Hand-over after the visit to the gearbox-parts customer.

They load turned rings and bushes into lathes by robot, and each part must arrive centred. They need a three-jaw pneumatic gripper with parallel jaws that holds round work from outside or from inside a bore. We would also sell it to others: 2,000 a year.

**Performance**
- Payload 1 kg, held with a safety factor of three at a friction of 0.15.
- 74 N at each jaw with 5 bar, measured 30 mm above the finger seats. Line pressure can reach 7 bar.
- 4 mm travel per jaw at 80 mm/s, 60 cycles a minute, two shifts.

**Room and mass**
- Body within 60 mm diameter, open jaws within a 75 mm circle, height to the finger seats at most 50 mm.
- At most 300 g; the wrist is near its limit.

**Must fit what they have**
- Wrist plates with a 34 mm spigot, 1.5 mm high, M4 fixings on a 44 mm circle and a 3 mm dowel on the same circle, 30° from a fixing. Some plates are tapped, others have through holes, so we must fasten from either side.
- Fingers that straddle an 8 h9 seat, with two M4 screws 11 mm apart and a 2 mm key midway.
- M5 air fittings.
- Round 4 mm solid-state switches that trip at 2.8 mT, to report open and closed.

**Surroundings**
Damp workshop air with some oil mist, up to 60 °C, no direct coolant. The cell is fenced, and a dropped part when the air fails is acceptable.

**Cost and our shop**
Factory cost should stay under 90 euros. We are a small maker of machined pneumatic parts. Our grinding wheels cannot reach inside small closed grooves, and one fitter builds each unit with hand tools.

---

**What the grip asks for**

Three jaws at 74 N and a friction of 0.15 hold 3 × 74 × 0.15 = 33 N. The 1 kg part weighs 9.8 N, so the factor is 3.4. The harder load is the tilt. The grip point is 30 mm above the finger seats and about 40 mm above the middle of the jaw guides. It is worst when gripping from inside: I estimate 86 N at 5 bar and 120 N at 7 bar, which puts 120 × 40.5 = 4.9 N m on each guide.

Dropping the part on air failure is allowed, so there is no spring or brake. Work is gripped from outside and inside, so the cylinder must push both ways.

**One piston for three jaws**

A small cylinder behind each jaw would give the force, but nothing would make the jaws move equally, and centring is the purpose. One central piston must drive all three.

Bell cranks could turn its motion outward. They need three levers and three pins, six pieces that bear on narrow lines. A wedge head with three sloping cams is one piece and bears on flat faces. Fewer pieces suit the 90 euros, and flat faces suit two shifts a day, so I take the wedge.

At 45° jaw travel equals piston travel. A slope with twice the force needs another 4.2 mm of stroke, both in the cylinder and in the chamber where the head sinks. The height would grow from 44.0 to 52.4 mm, over the limit of 50.

**The bore between two limits**

With a 10 mm stem, a 25 mm bore closes with 206 N at 5 bar. That is 69 N a jaw before any friction, which is too little. A 40 mm bore would break into the 4.5 mm bolt holes on the 44 mm circle. A 32 mm bore leaves 3.7 mm of wall to those holes.

It gives 402 N opening and 363 N closing. Closing is the weaker case:
- less an estimated 22 N of seal drag, each cam gets (363 − 22)/3 = 114 N;
- at a friction of 0.08 the 45° slope passes 114 × 0.92/1.08 = 97 N;
- the slots take roughly 21 N more, which leaves about 76 N at mid-stroke.

With plain grease at a friction of 0.1 I estimate 70 N, below target. MoS2 grease is therefore part of the specification.

**Cams that push and pull**

Each cam has a T section and runs in a sloping groove under the jaw's nose. Its back pushes the jaw out, and its flanges pull the jaw in. The groove cannot be ground, so it is milled before hardening and the cam has 0.1 mm of play. Along the jaw that costs 0.14 mm, so the piston travels 4.2 mm.

The smallest flange contact is with the jaws open, about 2.4 × 3.7 mm. At 7 bar each cam's share gives 27 MPa. If one jaw touches first and takes everything, it is 81 MPa, which is low for hardened steel.

The wedge is stainless 420, because its stem is also the piston rod and stands in damp air. It is turned, milled, hardened and ground. The cam undercuts are open at the side and both ends, so a plain wheel reaches them.

**Jaws in plain slots**

Rollers or steel liners would cut friction or wear, but they add pieces and fitting time. The jaws slide directly in the hard-anodised body, which serves the cost aim. They are 16MnCr5, milled and tapped soft, case-hardened, then ground on guides and pads with 0.03 mm of play. The 14 mm foot takes the tilt; the stress in the slot lips is still to be worked out. The 8 mm rib is both side guide and finger seat.

When fully closed, neighbouring noses still miss each other by about 1.7 mm. They pass 0.27 mm under a 1 mm cover of stainless 304, laser-cut and countersunk. It has three notches for the ribs.

**A body that starts as a profile**

The body is 6061-T6. Milling four undercut switch grooves, about 37 mm long, in 2,000 bodies means about 300 m of slow cutting. A grooved extrusion brings them ready made, which the cost aim favours. In return the grooves must run straight through. They are 4.3 mm round with a 3.7 mm mouth that retains the switch.

The profile is sawn, turned from both ends and milled, and the cylinder is honed. Slots and bores are cut 0.03 mm larger to allow for the hard coat.

A 7 mm partition closes the cylinder and guides the stem. The thrust of a single cam crosses the axis within this partition, so it hardly tilts the piston. The side force is greatest when opening, 563 × 0.92/1.08 = 480 N at 7 bar, a mean of 480/(10 × 4.4) = 11 MPa on the two lands. With the jaws open, the 1 mm front land takes most of it, over 240/(10 × 1) = 24 MPa. No bush is fitted, so wear here is to be tested; the remedy is a bush or a longer front land.

**Piston, cap and air**

The piston is turned from 7075-T6. An M5 bolt clamps it to the stem with about 5,100 N on a 20.8 mm² ring, or 245 MPa, too near the yield of 6061. Its bosses are the end stops: the partition when open, the rear cap when closed.

The cap is turned 6061-T6, held by a standard 34 mm retaining ring. It seals in the cylinder itself, so its O-ring touches neither the wider mouth nor the ring groove.

Two M5 ports lead through 1.5 mm drillings, placed so that the piston seal never crosses them. At 80 mm/s the full piston sweeps 64 cm³/s, a mean of 36 m/s through the drilling. Fitting threads have spot faces for sealing washers. There are no cables inside.

Bought parts are the O-rings, screws, retaining ring and a split ferrite-rubber magnet ring. The magnet is 20 mm across inside and 31.4 outside, to send enough field to the switches. I estimate 4.4 mT there, 4.0 when hot.

**Getting the wedge past the jaws**

1. Fit the stem seal, then grease the jaws and slide them in, standing well out.
2. Press the wedge in from the front to 3 mm above its place, where the seal holds it.
3. Push in each jaw until it stops on the ramp of its cam, then press the wedge home. It draws the jaws in.
4. Screw down the cover.
5. From the rear, fit the piston with its seals and magnet, the bolt, the cap and the retaining ring.

For new piston or cap seals only the rear is opened; the jaws and fingers stay on. A small hub lets pliers draw the cap. Fitted backwards, the cap blocks the retaining ring.

**Against the brief**

- Payload 1 kg at a factor of three: to be tested with the grip; 74 N gives 3.4.
- Grip 74 N: to be tested. The estimate is 76 N closing at mid-stroke, a thin margin that needs the right grease; the ends of travel need measuring.
- Centring: to be tested. One wedge moves all three jaws, but the customer must still name the error allowed.
- Travel 4 mm: to be tested. Nominal sizes give 4.06 mm before the coats, with almost nothing spare, so each unit is gauged. The stroke must also be lengthened to cover the summed tolerances.
- 80 mm/s, 60 cycles a minute, and wear over two shifts in damp air at up to 60 °C: to be tested.
- 7 bar: to be tested, by a proof test.
- Body diameter: met, 52 mm of 60.
- Open jaws: met, 67.3 mm circle of 75, over the foot corners.
- Height: met, 44.0 mm of 50.
- Mass: met by estimate, about 250 g of 300.
- Plate, finger, fitting and switch sizes: met. Bolts pass through three 4.5 mm holes into a tapped plate, or through the plate into three M4 threads. The dowel hole lies midway between a hole and a thread, 30° from each. The 34 mm recess is clear 2 mm deep for the 1.5 mm spigot. The rib is 7.97 mm, with M4 threads 11 mm apart and a 2 mm key slot midway. Ports are M5, switch grooves 4.3 mm.
- Switching at 2.8 mT: to be tested. Reed switches that need 5 mT will not work.
- Cost: not costed; parts and hours must be added up against the 90 euros. The extrusion, bare slots, bushless stem and one-piece wedge serve it.

Some weak spots stay open. The jaw slots have no wipers, so chips and mist can enter; wipers should be added. The jaws are bright steel and must stay oiled in damp air, so they need an oiling interval or a rustproof finish. The 0.03 mm of guide play lets a finger lean about 0.08 mm at the grip point, which counts against the centring.

design.py (build123d, millimetres) builds the pieces and their assembly, and ends with product, the parts list, where each made piece names the folder of its shop programs. Its other words: bodies: what moves as one, the first standing still; joints: a tree, each at 0 in the pose drawn; flexible: thin and springy; stops: copies that meet at the end of a range; loops: pins that close a linkage; order: each copy with the way it comes from, and how far; show: about six seconds of the product at work; stands: false if it is held, hung or bolted down; mounted: what a wall, door or bench holds; along: threaded on before the wire is fixed; yearly: how many are made in a year; spec: the ratings, loads, sizes and flows of such a product; aside: pushed off its place meanwhile; drives: what moves each axis; tools: tool points with their payload.

FILE: design.py
"""Three-jaw pneumatic centring gripper, 32 mm bore, sliding wedge."""
from math import cos, pi, radians, sin, tan

from build123d import *


# ---- Whole gripper
STROKE = 4.2                    # leaves each jaw its rated 4 after the cams' play and the coats
JAW_ANGLES = (0, 120, 240)
FLANK_ANGLES = tuple(a + 60 for a in JAW_ANGLES)
RATED_BAR, PEAK_BAR = 5, 7
PITCH = {2: 0.4, 4: 0.7, 5: 0.8}
DRILL_POINT = 140
THREAD_SINK = 1.1               # countersink of a tapped hole, times its size
LEAD = 0.3                      # lead-in chamfers and broken edges
SEAL_LEAD, SEAL_LEAD_ANGLE = 1.2, 20    # ramps that O-rings pass, to ISO 3601-2
HARD_COAT = 0.03                # on the body; half of it grows out of each face, so slots and bores are cut that much larger

# ---- Body, outside
BODY_D, BODY_H = 52, 41
TOP_CHAMFER = 1.5
FLANK_R, FLANK_SLOPE = 17.5, 48                 # each sloping flank starts at this radius
BOLT_R = 22                                     # mounting circle of 44, front and rear
BOLT_HOLE_D, BOLT_SEAT_W, BOLT_SEAT_Z = 4.5, 8, 31.5    # for ISO 4762 M4 from the jaw side
REAR_THREAD, REAR_THREAD_L, REAR_DRILL_L = 4, 8, 10
PIN_D, PIN_L, PIN_ANGLE = 3, 3, 150             # 3 H9, for an ISO 2338 dowel
PIN_DRILL_D, PIN_DRILL_L = 2.8, 3.6
SWITCH_FLANKS = (300, 60)
SWITCH_SPREAD = 20
SWITCH_ANGLES = tuple(a + s * SWITCH_SPREAD for a in SWITCH_FLANKS for s in (-1, 1))
SWITCH_R, SWITCH_D = 22, 4.3                    # takes a round 4 mm cylinder switch
SWITCH_MOUTH, SWITCH_FLARE_R = 3.7, 24.9

# ---- Air ports: M5 x 0.8, spot-faced for the fitting's sealing washer
OPEN_PORT = (200, 9)                            # angle, height
CLOSE_PORT = (160, 20.5)
PORT_SPOT_D, PORT_FACE_R = 10, 25.3
PORT_THREAD = 5
PORT_THREAD_L, PORT_DRILL_L = 5, 6.4
ORIFICE_D = 1.5

# ---- Cylinder, from the rear face
BORE_D, STEM_BORE_D = 32, 10                    # both H7
MOUTH_D = 34                                    # H9 centring recess, for the adapter's spigot
H7_MIDDLE, H9_MIDDLE = 0.01, 0.03               # the coated bores lie this far above their nominal sizes
BORE_CUT_D, STEM_BORE_CUT_D = BORE_D + H7_MIDDLE + HARD_COAT, STEM_BORE_D + H7_MIDDLE + HARD_COAT
MOUTH_CUT_D = MOUTH_D + H9_MIDDLE + HARD_COAT
RING_Z, RING_T = 2, 1.5
RING_GROOVE_D, RING_GROOVE_W = 35.8, 1.7        # once coated, the 35.7 H12 x 1.6 H13 of DIN 472
RING_BACK, RING_OFFSET, RING_GAP = 3.3, 0.7, 7  # the gap closes by 5.5 as the ring passes the mouth
RING_LUG_R, RING_LUG_D, RING_EYE_D = 15, 5, 2.5
RING_LUG_ANGLE = 22
CAP_Z, CAP_T = RING_Z + RING_T, 5.2
CAP_FLANGE_T = 1                                # between ring and shoulder; a reversed cap stands out and blocks the ring
CAP_END_PLAY = 0.2                              # lets the ring snap in
CAP_DISH_D, CAP_FLOOR_T = 20, 2.1               # takes the piston's rear boss
CAP_HUB_D, CAP_HUB_H = 10, 1.3                  # for pliers to draw the cap; stays clear of the centring recess
SHOULDER_Z = CAP_Z + CAP_FLANGE_T + CAP_END_PLAY
PISTON_H = 11
PISTON_Z = CAP_Z + CAP_FLOOR_T + STROKE
BORE_TOP = PISTON_Z + PISTON_H
PARTITION_T = 7                                 # the stem's bearing; the thrust of a single cam passes through it
GUIDE_LAND = 3.7                                # its long land, on the clean, greased side of the seal
CHAMBER_Z = BORE_TOP + PARTITION_T
CHAMBER_D = 17
POCKET_W, POCKET_R = 7, 12                      # room for the toe of a cam

# ---- O-rings (bore, cord) and their grooves (diameter, width). The sliding ones are squeezed 11%, the static ones 20%.
PISTON_SEAL, PISTON_GROOVE = (28, 2), (28.45, 2.6)
STEM_SEAL, STEM_GROOVE = (10, 1.5), (12.65, 2)
CAP_SEAL, CAP_GROOVE = (29, 1.5), (29.6, 2)             # seals in the cylinder, so it passes mouth and ring groove untouched
BOLT_SEAL, BOLT_GROOVE = (5, 1), (7.5, 0.8)
STEM_SEAL_Z = BORE_TOP + GUIDE_LAND + STEM_GROOVE[1] / 2
CAP_GROOVE_Z = CAP_FLANGE_T + CAP_END_PLAY + SEAL_LEAD

# ---- Piston and cap
PISTON_D, CAP_D, CAP_FLANGE_D = BORE_D - 0.1, BORE_D - 0.1, MOUTH_D - 0.1
BOSS_D, REAR_BOSS_H, LAND = 18, 3.6, 0.8        # the bosses are the end stops
MAGNET_GROOVE = (20, 2)                         # deep, for a ferrite ring wide enough to trip the switches
MAGNET_D, MAGNET_T, MAGNET_SPLIT = 31.4, 1.9, 0.6
PISTON_GROOVE_Z = REAR_BOSS_H + LAND
MAGNET_GROOVE_Z = PISTON_GROOVE_Z + PISTON_GROOVE[1] + LAND
RIM_TOP = MAGNET_GROOVE_Z + MAGNET_GROOVE[1] + LAND
SPIGOT_L = 3
PISTON_BOLT, PISTON_BOLT_L = 5, 10              # ISO 4762
BOLT_HEAD_D, BOLT_HEAD_H, BOLT_KEY = 8.5, 5, 4
HEAD_BORE_D, HEAD_BORE_L, SHANK_HOLE_D = 9, 5.2, 5.3
SHANK_CHAMFER = 0.2                             # clears the fillet under the bolt's head

# ---- Jaws and their T-slots
GUIDE_Z = 30.5                                  # floor of the T-slots
RIB_W, FOOT_W, FOOT_H = 8, 14, 6                # the rib is the 8 h9 finger face
GUIDE_PLAY = 0.03                               # the jaws are ground to the coated slots, so the play comes off the jaw
SLOT_W, SLOT_H, SLOT_FOOT_W = RIB_W + HARD_COAT, FOOT_H + HARD_COAT, FOOT_W + 0.4
JAW_RIB_W, JAW_FOOT_H = RIB_W - GUIDE_PLAY, FOOT_H - GUIDE_PLAY
JAW_R, JAW_Z = 9, GUIDE_Z + (SLOT_H - JAW_FOOT_H) / 2   # the nose and the sole of an open jaw
JAW_L, JAW_H = 24, 13.5
NOSE_L, NOSE_H = 4, 9.2
JAW_CORNER_R, JAW_EDGE = 0.5, 0.25
KEY_X, KEY_W, KEY_DEPTH = (NOSE_L + JAW_L) / 2, 2, 2.5  # 2 H9 slot for the finger's key
FINGER_PITCH = 11
FINGER_HOLES = (KEY_X - FINGER_PITCH / 2, KEY_X + FINGER_PITCH / 2)
FINGER_THREAD = 4
FINGER_THREAD_L, FINGER_DRILL_L = 6, 8

# ---- Cams and their grooves. Depths are taken square to the slope, from the groove's roof.
CAM_SLOPE = 45                                  # jaw travel equals piston travel
ROOF_H = 8.3                                    # where the roof leaves the nose
GROOVE_W, GROOVE_H = 6, 2.4
THROAT_W, LIP_T = 3.2, 2.3
LIP_END = GROOVE_H + 0.4                        # down the slope, where the lips start with a blunt end
CAM_PLAY, CAM_SIDE_PLAY = 0.1, 0.4              # the groove is not ground; the air takes up the play in either grip
CAM_W, WEB_W = GROOVE_W - CAM_SIDE_PLAY, THROAT_W - CAM_SIDE_PLAY
UNDERCUT_DEPTH = GROOVE_H + LIP_T + 0.4         # the undercuts are open at the side and at both ends, for a plain wheel
HEAD_RISE = 2                                   # underside of the head above the soles of the open jaws
HEAD_H, TOE_R, ARM_FILLET = 7, 13, 3.5
TOE_H, TOE_SLOPE = 4.7, 60                      # ramp on a cam's back, which lets the lips slip under its toe
TOE_CORNER_R = 0.5                              # leads the cam into its groove
RAMP_R = JAW_R + (ROOF_H - HEAD_RISE - TOE_H) / tan(radians(CAM_SLOPE))
COLLAR_D, COLLAR_H = 12, 2
WEDGE_Z = JAW_Z + HEAD_RISE
STEM_D = STEM_BORE_D - 0.03
STEM_L = WEDGE_Z - (BORE_TOP - SPIGOT_L)
RELIEF_D, RELIEF_W = 9.4, 1                     # run-out for the grinding wheel
STEM_THREAD_L, STEM_DRILL_L = 8.5, 10

# ---- Cover
COVER_D, COVER_T = 27, 1
COVER_SEAT_D, COVER_Z = COVER_D + 0.6, BODY_H - COVER_T
NOTCH_W, NOTCH_R, NOTCH_CORNER_R = 8.5, 7, 0.3
SCREW_R = 10.75
SCREW, SCREW_L, SCREW_HEAD_D = 2, 5, 3.8        # ISO 7046, cross recess H0
CROSS_L, CROSS_W, CROSS_DEPTH = 2.2, 0.5, 1.1
SCREW_HOLE_D, SINK_D = 3, 4.4                   # countersink to ISO 15065
SCREW_SINK_D = 2.8                              # in the body, clear of the head's cone
SCREW_THREAD_L, SCREW_DRILL_L = 5, 6

UP = (Align.CENTER, Align.CENTER, Align.MIN)
DOWN = (Align.CENTER, Align.CENTER, Align.MAX)
SEAL_RISE = SEAL_LEAD * tan(radians(SEAL_LEAD_ANGLE))


def polar(r, angle, z=0):
    return (r * cos(radians(angle)), r * sin(radians(angle)), z)


def point_length(d):
    return d / 2 / tan(radians(DRILL_POINT / 2))


def port_plane(port):
    """The spot face of an air port, its normal pointing out of the body."""
    angle, z = port
    return Plane(polar(PORT_FACE_R, angle, z), x_dir=polar(1, angle + 90), z_dir=polar(1, angle))


def roof_plane(nose_r, depth=0):
    """The roof of a cam groove: x runs down the slope, z points away from the roof, into the wedge."""
    c, s = cos(radians(CAM_SLOPE)), sin(radians(CAM_SLOPE))
    return Plane((nose_r, 0, ROOF_H), x_dir=(c, 0, -s), z_dir=(-s, 0, -c)).offset(depth)


def cam_plane(angle, depth=0):
    """The roof plane of the open jaw at that angle, in the wedge's coordinates."""
    return Plane(Location((0, 0, -HEAD_RISE), (0, 0, angle)) * roof_plane(JAW_R, depth).location)


def ramp_r(z):
    """The radius of the ramp on a cam's toe, at that height of the wedge."""
    return RAMP_R + (TOE_H - z) / tan(radians(TOE_SLOPE))


def tapped_hole(d, thread_l, drill_l, sink_d=None):
    """A blind thread from z = 0 down, with its countersink and the tap drill's point."""
    core, sink = (d - PITCH[d]) / 2, ((sink_d or THREAD_SINK * d) - d) / 2
    with BuildPart() as hole:
        with BuildSketch(Plane.XZ):
            Polygon((0, 0), (0, -drill_l - point_length(2 * core)), (core, -drill_l), (core, -thread_l),
                    (d / 2, -thread_l), (d / 2, -sink), (d / 2 + sink, 0), align=None)
        revolve(axis=Axis.Z)
    return hole.part


def switch_grooves():
    """The four round grooves with their flared mouths, as they are extruded."""
    flare = 2.5
    with BuildSketch() as grooves:
        with Locations(*[Rot(0, 0, a) for a in SWITCH_ANGLES]):
            with Locations((SWITCH_R, 0)):
                Circle(SWITCH_D / 2)
            half = SWITCH_MOUTH / 2
            Polygon((SWITCH_R, -half), (SWITCH_FLARE_R, -half), (SWITCH_FLARE_R + flare, -half - flare),
                    (SWITCH_FLARE_R + flare, half + flare), (SWITCH_FLARE_R, half), (SWITCH_R, half), align=None)
    return grooves.sketch


def make_body():
    outer, mouth, bore, stem = BODY_D / 2, MOUTH_CUT_D / 2, BORE_CUT_D / 2, STEM_BORE_CUT_D / 2
    ring_top = RING_Z + RING_GROOVE_W
    seal_low, seal_high = STEM_SEAL_Z - STEM_GROOVE[1] / 2, STEM_SEAL_Z + STEM_GROOVE[1] / 2
    grooves = switch_grooves()
    screw_hole = tapped_hole(SCREW, SCREW_THREAD_L, SCREW_DRILL_L, SCREW_SINK_D)
    rear_hole = tapped_hole(REAR_THREAD, REAR_THREAD_L, REAR_DRILL_L)
    port_hole = tapped_hole(PORT_THREAD, PORT_THREAD_L, PORT_DRILL_L)
    with BuildPart() as body:
        # cap seat, cylinder, partition, wedge chamber and cover seat
        with BuildSketch(Plane.XZ):
            Polygon((outer - LEAD, 0), (outer, LEAD), (outer, BODY_H - TOP_CHAMFER), (outer - TOP_CHAMFER, BODY_H),
                    (COVER_SEAT_D / 2, BODY_H), (COVER_SEAT_D / 2, COVER_Z), (CHAMBER_D / 2 + LEAD, COVER_Z),
                    (CHAMBER_D / 2, COVER_Z - LEAD), (CHAMBER_D / 2, CHAMBER_Z), (stem + LEAD, CHAMBER_Z), (stem, CHAMBER_Z - LEAD),
                    (stem, seal_high), (STEM_GROOVE[0] / 2, seal_high), (STEM_GROOVE[0] / 2, seal_low), (stem, seal_low),
                    (stem, BORE_TOP + LEAD), (stem + LEAD, BORE_TOP), (bore, BORE_TOP),
                    (bore, SHOULDER_Z + SEAL_LEAD), (bore + SEAL_RISE, SHOULDER_Z), (mouth, SHOULDER_Z),
                    (mouth, ring_top), (RING_GROOVE_D / 2, ring_top), (RING_GROOVE_D / 2, RING_Z),
                    (mouth, RING_Z), (mouth, LEAD), (mouth + LEAD, 0), align=None)
        revolve(axis=Axis.Z)
        extrude(grooves, amount=BODY_H, mode=Mode.SUBTRACT)
        # sloping flanks
        run = outer + 1 - FLANK_R
        with BuildSketch(*[Plane.XZ.rotated((0, 0, a)) for a in FLANK_ANGLES]):
            Polygon((FLANK_R, BODY_H), (FLANK_R + run, BODY_H - run * tan(radians(FLANK_SLOPE))), (FLANK_R + run, BODY_H), align=None)
        extrude(amount=outer, both=True, mode=Mode.SUBTRACT)
        # T-slots, and the pockets under them into which the cams sink
        lip = GUIDE_Z + SLOT_H
        half = [(SLOT_FOOT_W / 2, GUIDE_Z), (SLOT_FOOT_W / 2, lip), (SLOT_W / 2 + LEAD, lip), (SLOT_W / 2, lip + LEAD), (SLOT_W / 2, BODY_H)]
        with BuildSketch(*[Plane.YZ.rotated((0, 0, a)) for a in JAW_ANGLES]):
            Polygon(*half, *[(-y, z) for y, z in reversed(half)], align=None)
        extrude(amount=outer, mode=Mode.SUBTRACT)
        with BuildSketch(Plane.XY.offset(CHAMBER_Z)):
            with PolarLocations(POCKET_R / 2, 3):
                SlotCenterToCenter(POCKET_R, POCKET_W)
        extrude(amount=GUIDE_Z - CHAMBER_Z, mode=Mode.SUBTRACT)
        # front mounting: bolt seats, open to the outside, and through holes
        with BuildSketch(Plane.XY.offset(BOLT_SEAT_Z)):
            with PolarLocations(BOLT_R + BOLT_SEAT_W / 2, 3, FLANK_ANGLES[0]):
                SlotCenterToCenter(BOLT_SEAT_W, BOLT_SEAT_W)
        extrude(amount=BODY_H - BOLT_SEAT_Z, mode=Mode.SUBTRACT)
        with PolarLocations(BOLT_R, 3, FLANK_ANGLES[0]):
            Cylinder(BOLT_HOLE_D / 2, BODY_H, align=UP, mode=Mode.SUBTRACT)
            Cone(BOLT_HOLE_D / 2 + LEAD, BOLT_HOLE_D / 2, LEAD, align=UP, mode=Mode.SUBTRACT)
        # cover screws
        with Locations(*[polar(SCREW_R, a, COVER_Z) for a in FLANK_ANGLES]):
            add(screw_hole, mode=Mode.SUBTRACT)
        # rear mounting: threads and the pin hole
        with Locations(*[Location(polar(BOLT_R, a), (180, 0, 0)) for a in JAW_ANGLES]):
            add(rear_hole, mode=Mode.SUBTRACT)
        with Locations(polar(BOLT_R, PIN_ANGLE)):
            Cylinder(PIN_DRILL_D / 2, PIN_DRILL_L, align=UP, mode=Mode.SUBTRACT)
            Cylinder(PIN_D / 2, PIN_L, align=UP, mode=Mode.SUBTRACT)
            Cone(PIN_D / 2 + LEAD, PIN_D / 2, LEAD, align=UP, mode=Mode.SUBTRACT)
        # air ports
        with Locations(port_plane(OPEN_PORT), port_plane(CLOSE_PORT)):
            Cylinder(PORT_SPOT_D / 2, 2, align=UP, mode=Mode.SUBTRACT)
            add(port_hole, mode=Mode.SUBTRACT)
            Cylinder(ORIFICE_D / 2, PORT_FACE_R - bore + 1, align=DOWN, mode=Mode.SUBTRACT)
    return body.part


def make_jaw():
    """Origin: under the nose, on the sole; x points outward."""
    finger_hole = tapped_hole(FINGER_THREAD, FINGER_THREAD_L, FINGER_DRILL_L)
    with BuildPart() as jaw:
        with BuildSketch():
            with Locations((JAW_L / 2, 0)):
                RectangleRounded(JAW_L, FOOT_W, JAW_CORNER_R)
        extrude(amount=JAW_FOOT_H)
        chamfer(jaw.faces().sort_by(Axis.Z)[0].edges(), JAW_EDGE)
        with BuildSketch(Plane.YZ):
            with Locations((-FOOT_W / 2, JAW_FOOT_H), (FOOT_W / 2, JAW_FOOT_H)):
                RegularPolygon(JAW_EDGE, 4)
        extrude(amount=JAW_L, mode=Mode.SUBTRACT)
        with BuildSketch(Plane.XY.offset(JAW_FOOT_H)):
            with Locations((JAW_L / 2, 0)):
                RectangleRounded(JAW_L, JAW_RIB_W, JAW_CORNER_R)
        extrude(amount=JAW_H - JAW_FOOT_H)
        # nose step and key slot, which leave the two finger pads
        with Locations((0, 0, NOSE_H)):
            Box(2 * NOSE_L, FOOT_W, JAW_H, align=UP, mode=Mode.SUBTRACT)
        with Locations((KEY_X, 0, JAW_H)):
            Box(KEY_W, FOOT_W, KEY_DEPTH, align=DOWN, mode=Mode.SUBTRACT)
        chamfer(jaw.edges().group_by(Axis.Z)[-1], JAW_EDGE)
        with Locations(*[(x, 0, JAW_H) for x in FINGER_HOLES]):
            add(finger_hole, mode=Mode.SUBTRACT)
        # sloping T groove for the cam
        with BuildSketch(roof_plane(0)):
            Rectangle(2 * JAW_L, GROOVE_W)
        extrude(amount=GROOVE_H, mode=Mode.SUBTRACT)
        with BuildSketch(roof_plane(0, GROOVE_H)):
            Rectangle(2 * JAW_L, THROAT_W)
            Rectangle(2 * LIP_END, 2 * FOOT_W)
        extrude(amount=LIP_T, mode=Mode.SUBTRACT)
        with BuildSketch(roof_plane(0, GROOVE_H + LIP_T)):
            Rectangle(2 * JAW_L, 2 * FOOT_W)
        extrude(amount=FOOT_H, mode=Mode.SUBTRACT)
    return jaw.part


def wedge_outline(collar):
    """The three arms of the wedge's head in plan, with or without the collar between them."""
    with BuildSketch() as plan:
        with PolarLocations(TOE_R / 2, 3):
            RectangleRounded(TOE_R, CAM_W, TOE_CORNER_R)
        if collar:
            Circle(COLLAR_D / 2)
        fillet([v for v in plan.vertices() if Vector(v).length < TOE_R / 2], ARM_FILLET)
    return plan.sketch


def make_wedge():
    """Origin: on the axis, under the head. The stem and three T cams are one piece"""
    arms, collar = wedge_outline(False), wedge_outline(True)
    bolt_hole = tapped_hole(PISTON_BOLT, STEM_THREAD_L, STEM_DRILL_L)
    with BuildPart() as wedge:
        extrude(arms, amount=HEAD_H)
        extrude(collar, amount=COLLAR_H)
        # backs of the cams, which push the jaws open
        with BuildSketch(*[cam_plane(a, CAM_PLAY / 2) for a in JAW_ANGLES]):
            Rectangle(2 * TOE_R, 2 * CAM_W)
        extrude(amount=-HEAD_H, mode=Mode.SUBTRACT)
        # ramps on the toes
        with BuildSketch(*[Plane.XZ.rotated((0, 0, a)) for a in JAW_ANGLES]):
            Polygon((ramp_r(0), 0), (ramp_r(0), HEAD_H), (ramp_r(HEAD_H), HEAD_H), align=None)
        extrude(amount=CAM_W, both=True, mode=Mode.SUBTRACT)
        # undercuts, whose upper faces pull the jaws shut
        top = GROOVE_H - CAM_PLAY / 2
        with BuildSketch(*[cam_plane(a, top) for a in JAW_ANGLES]):
            Rectangle(2 * TOE_R, 2 * TOE_R)
            Rectangle(2 * TOE_R, WEB_W, mode=Mode.SUBTRACT)
        extrude(amount=UNDERCUT_DEPTH - top, mode=Mode.SUBTRACT)
        # stem
        with BuildSketch(Plane.XZ):
            Polygon((0, 0), (0, -STEM_L), (STEM_D / 2 - SEAL_RISE, -STEM_L), (STEM_D / 2, SEAL_LEAD - STEM_L),
                    (STEM_D / 2, -RELIEF_W), (RELIEF_D / 2, -RELIEF_W), (RELIEF_D / 2, 0), align=None)
        revolve(axis=Axis.Z)
        with Locations(Location((0, 0, -STEM_L), (180, 0, 0))):
            add(bolt_hole, mode=Mode.SUBTRACT)
    return wedge.part


def make_piston():
    """Origin: on the rear stop face"""
    rim, boss, spigot = PISTON_D / 2, BOSS_D / 2, STEM_BORE_D / 2
    seal, magnet, seat = PISTON_GROOVE[0] / 2, MAGNET_GROOVE[0] / 2, PISTON_H - SPIGOT_L
    seal_top, magnet_top = PISTON_GROOVE_Z + PISTON_GROOVE[1], MAGNET_GROOVE_Z + MAGNET_GROOVE[1]
    with BuildPart() as piston:
        with BuildSketch(Plane.XZ):
            Polygon((HEAD_BORE_D / 2 + LEAD, 0), (boss - LEAD, 0), (boss, LEAD), (boss, REAR_BOSS_H),
                    (rim - LEAD, REAR_BOSS_H), (rim, REAR_BOSS_H + LEAD),
                    (rim, PISTON_GROOVE_Z), (seal, PISTON_GROOVE_Z), (seal, seal_top), (rim, seal_top),
                    (rim, MAGNET_GROOVE_Z), (magnet, MAGNET_GROOVE_Z), (magnet, magnet_top), (rim, magnet_top),
                    (rim, RIM_TOP - LEAD), (rim - LEAD, RIM_TOP), (boss + PISTON_H - RIM_TOP, RIM_TOP), (boss, PISTON_H),
                    (spigot + LEAD, PISTON_H), (spigot, PISTON_H - LEAD), (spigot, seat),
                    (BOLT_GROOVE[0] / 2, seat), (BOLT_GROOVE[0] / 2, seat - BOLT_GROOVE[1]), (SHANK_HOLE_D / 2, seat - BOLT_GROOVE[1]),
                    (SHANK_HOLE_D / 2, HEAD_BORE_L + SHANK_CHAMFER), (SHANK_HOLE_D / 2 + SHANK_CHAMFER, HEAD_BORE_L),
                    (HEAD_BORE_D / 2, HEAD_BORE_L), (HEAD_BORE_D / 2, LEAD), align=None)
        revolve(axis=Axis.Z)
    return piston.part


def make_rear_cap():
    """Origin: on the outer face"""
    flange, rim, seal, dish = CAP_FLANGE_D / 2, CAP_D / 2, CAP_GROOVE[0] / 2, CAP_DISH_D / 2
    seal_top = CAP_GROOVE_Z + CAP_GROOVE[1]
    with BuildPart() as cap:
        with BuildSketch(Plane.XZ):
            Polygon((0, 0), (flange - LEAD, 0), (flange, LEAD), (flange, CAP_FLANGE_T), (rim, CAP_FLANGE_T),
                    (rim, CAP_GROOVE_Z), (seal, CAP_GROOVE_Z), (seal, seal_top), (rim, seal_top), (rim, CAP_T - LEAD), (rim - LEAD, CAP_T),
                    (dish + LEAD, CAP_T), (dish, CAP_T - LEAD), (dish, CAP_FLOOR_T), (0, CAP_FLOOR_T), align=None)
        revolve(axis=Axis.Z)
        Cylinder(CAP_HUB_D / 2, CAP_HUB_H, align=DOWN)
        chamfer(cap.faces().sort_by(Axis.Z)[0].edges(), LEAD)
    return cap.part


def make_cover():
    with BuildPart() as cover:
        with BuildSketch():
            Circle(COVER_D / 2)
            with PolarLocations(NOTCH_R + COVER_D / 4, 3):
                RectangleRounded(COVER_D / 2, NOTCH_W, NOTCH_CORNER_R, mode=Mode.SUBTRACT)
        extrude(amount=COVER_T)
        with Locations(*[polar(SCREW_R, a, COVER_T) for a in FLANK_ANGLES]):
            CounterSinkHole(SCREW_HOLE_D / 2, SINK_D / 2, counter_sink_angle=90)
    return cover.part


# ---- Bought parts

def make_cover_screw():
    """Origin: in the middle of the head's top."""
    rim = (SINK_D - SCREW_HEAD_D) / 2
    with BuildPart() as screw:
        with BuildSketch(Plane.XZ):
            Polygon((0, 0), (0, -SCREW_L), (SCREW / 2 - 0.2, -SCREW_L), (SCREW / 2, 0.2 - SCREW_L), (SCREW / 2, (SCREW - SINK_D) / 2),
                    (SCREW_HEAD_D / 2, -rim), (SCREW_HEAD_D / 2, 0), align=None)
        revolve(axis=Axis.Z)
        with BuildSketch(Plane.XZ, Plane.YZ):
            Polygon((-CROSS_L / 2, 0), (-CROSS_W, -CROSS_DEPTH), (CROSS_W, -CROSS_DEPTH), (CROSS_L / 2, 0), align=None)
        extrude(amount=CROSS_W / 2, both=True, mode=Mode.SUBTRACT)
    return screw.part


def make_piston_bolt():
    with BuildPart() as bolt:
        Cylinder(BOLT_HEAD_D / 2, BOLT_HEAD_H, align=UP)
        Cylinder(PISTON_BOLT / 2, PISTON_BOLT_L, align=DOWN)
        ends = bolt.edges().filter_by(GeomType.CIRCLE).sort_by(Axis.Z)
        chamfer([ends[0], ends[-1]], 0.5)
        with BuildSketch(Plane.XY.offset(BOLT_HEAD_H)):
            RegularPolygon(BOLT_KEY / 2, 6, major_radius=False)
        extrude(amount=-BOLT_HEAD_H / 2, mode=Mode.SUBTRACT)
    return bolt.part


def make_o_ring(size):
    bore, cord = size
    with BuildPart() as ring:
        Torus((bore + cord) / 2, cord / 2)
    return ring.part


def make_magnet_ring():
    with BuildPart() as magnet:
        with BuildSketch():
            Circle(MAGNET_D / 2)
            Circle(MAGNET_GROOVE[0] / 2, mode=Mode.SUBTRACT)
            with Locations((MAGNET_D / 2, 0)):
                Rectangle(MAGNET_D / 2, MAGNET_SPLIT, mode=Mode.SUBTRACT)
        extrude(amount=MAGNET_T)
    return magnet.part


def make_retaining_ring():
    """DIN 472, as it sits in its groove."""
    outer = RING_GROOVE_D / 2
    with BuildPart() as ring:
        with BuildSketch():
            Circle(outer)
            with Locations((RING_OFFSET, 0)):
                Circle(outer - RING_BACK + RING_OFFSET, mode=Mode.SUBTRACT)
            with Locations(polar(RING_LUG_R, RING_LUG_ANGLE), polar(RING_LUG_R, -RING_LUG_ANGLE)):
                Circle(RING_LUG_D / 2)
                Circle(RING_EYE_D / 2, mode=Mode.SUBTRACT)
            with Locations((outer, 0)):
                Rectangle(outer, RING_GAP, mode=Mode.SUBTRACT)
        extrude(amount=RING_T)
    return ring.part


if __name__ == "__main__":
    jaw, cover_screw = make_jaw(), make_cover_screw()
    assembly = Compound(children=[
        Location() * make_body(),  # Body-1
        *[Location(polar(JAW_R, a, JAW_Z), (0, 0, a)) * jaw for a in JAW_ANGLES],  # Jaw
        Location((0, 0, WEDGE_Z)) * make_wedge(),  # Wedge-1
        Location((0, 0, COVER_Z)) * make_cover(),  # Cover-1
        *[Location(polar(SCREW_R, a, BODY_H), (0, 0, a)) * cover_screw for a in FLANK_ANGLES],  # Cover screw
        Location((0, 0, STEM_SEAL_Z)) * make_o_ring(STEM_SEAL),  # Stem seal-1
        Location((0, 0, PISTON_Z)) * make_piston(),  # Piston-1
        Location((0, 0, PISTON_Z + PISTON_GROOVE_Z + PISTON_GROOVE[1] / 2)) * make_o_ring(PISTON_SEAL),  # Piston seal-1
        Location((0, 0, PISTON_Z + MAGNET_GROOVE_Z + (MAGNET_GROOVE[1] - MAGNET_T) / 2)) * make_magnet_ring(),  # Magnet ring-1
        Location((0, 0, BORE_TOP - SPIGOT_L - BOLT_GROOVE[1] / 2)) * make_o_ring(BOLT_SEAL),  # Bolt seal-1
        Location((0, 0, PISTON_Z + HEAD_BORE_L), (180, 0, 0)) * make_piston_bolt(),  # Piston bolt-1
        Location((0, 0, CAP_Z)) * make_rear_cap(),  # Rear cap-1
        Location((0, 0, CAP_Z + CAP_GROOVE_Z + CAP_GROOVE[1] / 2)) * make_o_ring(CAP_SEAL),  # Cap seal-1
        Location((0, 0, RING_Z)) * make_retaining_ring(),  # Retaining ring-1
    ])

PISTON_AREA, RING_AREA = pi / 4 * BORE_D ** 2, pi / 4 * (BORE_D ** 2 - STEM_BORE_D ** 2)
# Grip of each jaw, closing at the rated pressure, this far above the pads. With MoS2 grease on cams and slots (friction 0.08)
# it is 76 N closing and 86 N opening at mid-stroke; with plain grease (0.1) it falls to 70 and 79.
GRIP_N, GRIP_POINT = 74, 30
CAM_MIDDLE = roof_plane(JAW_R, GROOVE_H / 2).from_local_coords((LIP_END, 0, 0))
SLIDE_GREASE, SEAL_GREASE = "MoS2 lithium grease NLGI 2, on cams, grooves and T-slots", "lithium grease NLGI 2 for NBR, on seals and bores"
JAWS = {f"jaw {k}": (f"Jaw-{k}", a) for k, a in enumerate(JAW_ANGLES, 1)}


def o_ring(size):
    return {"bought": f"ORING {size[0]}x{size[1]}", "material": "rubber NBR", "finish": "black rubber"}


product = {
    "name": "Three-jaw pneumatic centring gripper, 32 mm bore",
    "yearly": 2000,
    "pieces": {
        "Body": {"folder": "body", "material": "aluminium 6061-T6", "finish": "black hard anodised"},
        "Jaw": {"folder": "jaw", "material": "case-hardening steel 16MnCr5", "finish": "bright steel"},
        "Wedge": {"folder": "wedge", "material": "stainless steel 420", "finish": "stainless steel"},  # its stem is the piston rod, in damp air
        "Cover": {"folder": "cover", "material": "stainless steel 304", "finish": "stainless steel"},
        "Piston": {"folder": "piston", "material": "aluminium 7075-T6", "finish": "aluminium"},  # bears 250 MPa under the bolt and the stem
        "Rear cap": {"folder": "rear_cap", "material": "aluminium 6061-T6", "finish": "aluminium"},
        "Cover screw": {"bought": f"ISO 7046 M{SCREW}x{SCREW_L} countersunk screw, cross recess, A2", "material": "stainless steel 304", "finish": "stainless steel",
                        "threads": [{"male": True, "d": SCREW, "pitch": PITCH[SCREW], "from": [0, 0, (SCREW - SINK_D) / 2], "to": [0, 0, -SCREW_L]}]},
        "Piston bolt": {"bought": f"ISO4762 M{PISTON_BOLT}x{PISTON_BOLT_L}", "material": "stainless steel 304", "finish": "stainless steel"},  # A2-70
        # The O-rings are drawn round, as sold, reaching into the faces that squeeze them
        "Piston seal": o_ring(PISTON_SEAL),
        "Stem seal": o_ring(STEM_SEAL),
        "Cap seal": o_ring(CAP_SEAL),
        "Bolt seal": o_ring(BOLT_SEAL),
        "Magnet ring": {"bought": "split magnet ring for a 32 mm piston, ferrite bonded in NBR, Br 240 mT, magnetised axially", "material": "rubber NBR", "finish": "dark brown rubber", "grams": 3.2},
        "Retaining ring": {"bought": f"DIN 472 circlip {MOUTH_D} x {RING_T}, for bores", "material": "spring steel", "finish": "blackened steel", "flexible": True},
    },
    "bodies": {
        "body": ["Body-1"],
        "piston": ["Piston-1", "Wedge-1", "Piston bolt-1", "Piston seal-1", "Bolt seal-1", "Magnet ring-1"],
        **{name: [copy] for name, (copy, a) in JAWS.items()},
    },
    "joints": [
        {"name": "piston", "type": "slide", "on": "body", "moves": "piston", "at": [0, 0, STEM_SEAL_Z], "axis": [0, 0, 1], "range": [-STROKE, 0]},
        *[{"name": name, "type": "slide", "on": "body", "moves": name, "at": polar(JAW_R + JAW_L / 2, a, JAW_Z + FOOT_H / 2), "axis": polar(1, a), "range": [-STROKE, 0]}
          for name, (copy, a) in JAWS.items()],
    ],
    "stops": [
        {"joint": "piston", "at": 0, "between": ["Piston-1", "Body-1"]},
        {"joint": "piston", "at": -STROKE, "between": ["Piston-1", "Rear cap-1"]},
    ],
    "loops": [{"between": [name, "piston"], "type": "slot", "at": polar(CAM_MIDDLE.X, a, JAW_Z + CAM_MIDDLE.Z), "axis": polar(1, a + 90),
               "along": polar(cos(radians(CAM_SLOPE)), a, -sin(radians(CAM_SLOPE)))} for name, (copy, a) in JAWS.items()],
    # Supply: air at 1.5 to 7 bar from the user's 5/2 valve. The lower port opens the jaws, the upper one closes them.
    # There is no spring or brake, so the grip is lost with the air. There is no cable: the magnet ring trips the user's switches in the grooves.
    # The drive is rated by its closing force; it opens with a tenth more, on the full piston
    "drives": [{"joint": "piston", "by": ["Body-1", "Piston-1"], "rated": round(RING_AREA * RATED_BAR / 10), "peak": round(RING_AREA * PEAK_BAR / 10), "speed": 80}],
    # The work is held between the user's fingers (33 N at a friction of 0.15); its load is put on the body, on their common axis
    "tools": [{"on": "Body-1", "at": [0, 0, JAW_Z + JAW_H + GRIP_POINT], "payload_kg": 1}],
    "order": [
        {"put": ["Body-1"]},
        {"put": ["Stem seal-1"], "from": [0, 0, 1], "travel": 20, "grease": SEAL_GREASE},
        *[{"put": [copy], "from": polar(1, a), "travel": 20, "grease": SLIDE_GREASE} for copy, a in JAWS.values()],
        # One piece moves at a time. With the jaws standing out, the wedge is pressed in to 3 above its place, where its seal holds it.
        # Each jaw in turn is pushed in until it stops on its cam's ramp; its lips then lie under the toe.
        {"put": ["Wedge-1"], "from": [0, 0, 1], "travel": 26, "aside": {copy: polar(TOE_R - JAW_R + 0.5, a) for copy, a in JAWS.values()}, "grease": SLIDE_GREASE},
        {"put": ["Cover-1"], "from": [0, 0, 1], "travel": 6},
        {"put": ["Cover screw-1", "Cover screw-2", "Cover screw-3"], "from": [0, 0, 1], "travel": 10},
        {"group": "piston", "steps": [
            {"put": ["Piston-1"]},
            {"put": ["Magnet ring-1"], "from": [0, 0, 1], "travel": 6},
            {"put": ["Piston seal-1"], "from": [0, 0, -1], "travel": 8},
            {"put": ["Bolt seal-1"], "from": [0, 0, 1], "travel": 5}]},
        {"put": ["@piston"], "from": [0, 0, -1], "travel": 24, "grease": SEAL_GREASE},
        {"put": ["Piston bolt-1"], "from": [0, 0, -1], "travel": 29},
        {"group": "cap", "steps": [{"put": ["Rear cap-1"]}, {"put": ["Cap seal-1"], "from": [0, 0, 1], "travel": 5, "grease": SEAL_GREASE}]},
        {"put": ["@cap"], "from": [0, 0, -1], "travel": 10},
        {"put": ["Retaining ring-1"], "from": [0, 0, -1], "travel": 6},  # closed with circlip pliers
    ],
    "show": [
        {"move": {"piston": -STROKE}, "seconds": 1.2},
        {"move": {"piston": 0}, "seconds": 1.2},
        {"move": {"piston": -STROKE / 2}, "seconds": 1},
        {"move": {"piston": 0}, "seconds": 1},
        {"move": {"piston": -STROKE}, "seconds": 0.8},
        {"move": {"piston": 0}, "seconds": 0.8},
    ],
    "stands": False,
    "mounted": ["Body-1"],
    "spec": {
        "grams": 240,
        "size": [None, None, JAW_Z + JAW_H],
        "mates": [["Body-1", f"M{PORT_THREAD}"], ["Body-1", f"PCD {2 * BOLT_R}"], ["Jaw-1", f"M{FINGER_THREAD}"]],
        # The three jaws share one piston, so each is listed with a third of its force
        "work": [{"drive": "piston", "by": "fluid", "out": name, "travel": STROKE, "newtons": GRIP_N, "rated": round(RING_AREA * RATED_BAR / 30)} for name in JAWS],
        "loads": [{"in": "Body-1", "bar": PEAK_BAR},
                  *[{"on": copy, "newtons": round(GRIP_N * PEAK_BAR / RATED_BAR), "way": polar(1, a), "at": polar(JAW_R + KEY_X, a, JAW_Z + JAW_H + GRIP_POINT)} for copy, a in JAWS.values()]],
        # Each port fills and vents one closed chamber, so "out" lies in that chamber; the piston seal parts the two
        "flows": [{"of": "air", "bar": PEAK_BAR, "in": polar(PORT_FACE_R - 1, *port), "out": polar(BORE_D / 2 - 2, port[0], z), "bore": 1}
                  for port, z in ((OPEN_PORT, OPEN_PORT[1]), (CLOSE_PORT, (PISTON_Z + RIM_TOP + BORE_TOP) / 2))],
    },
}
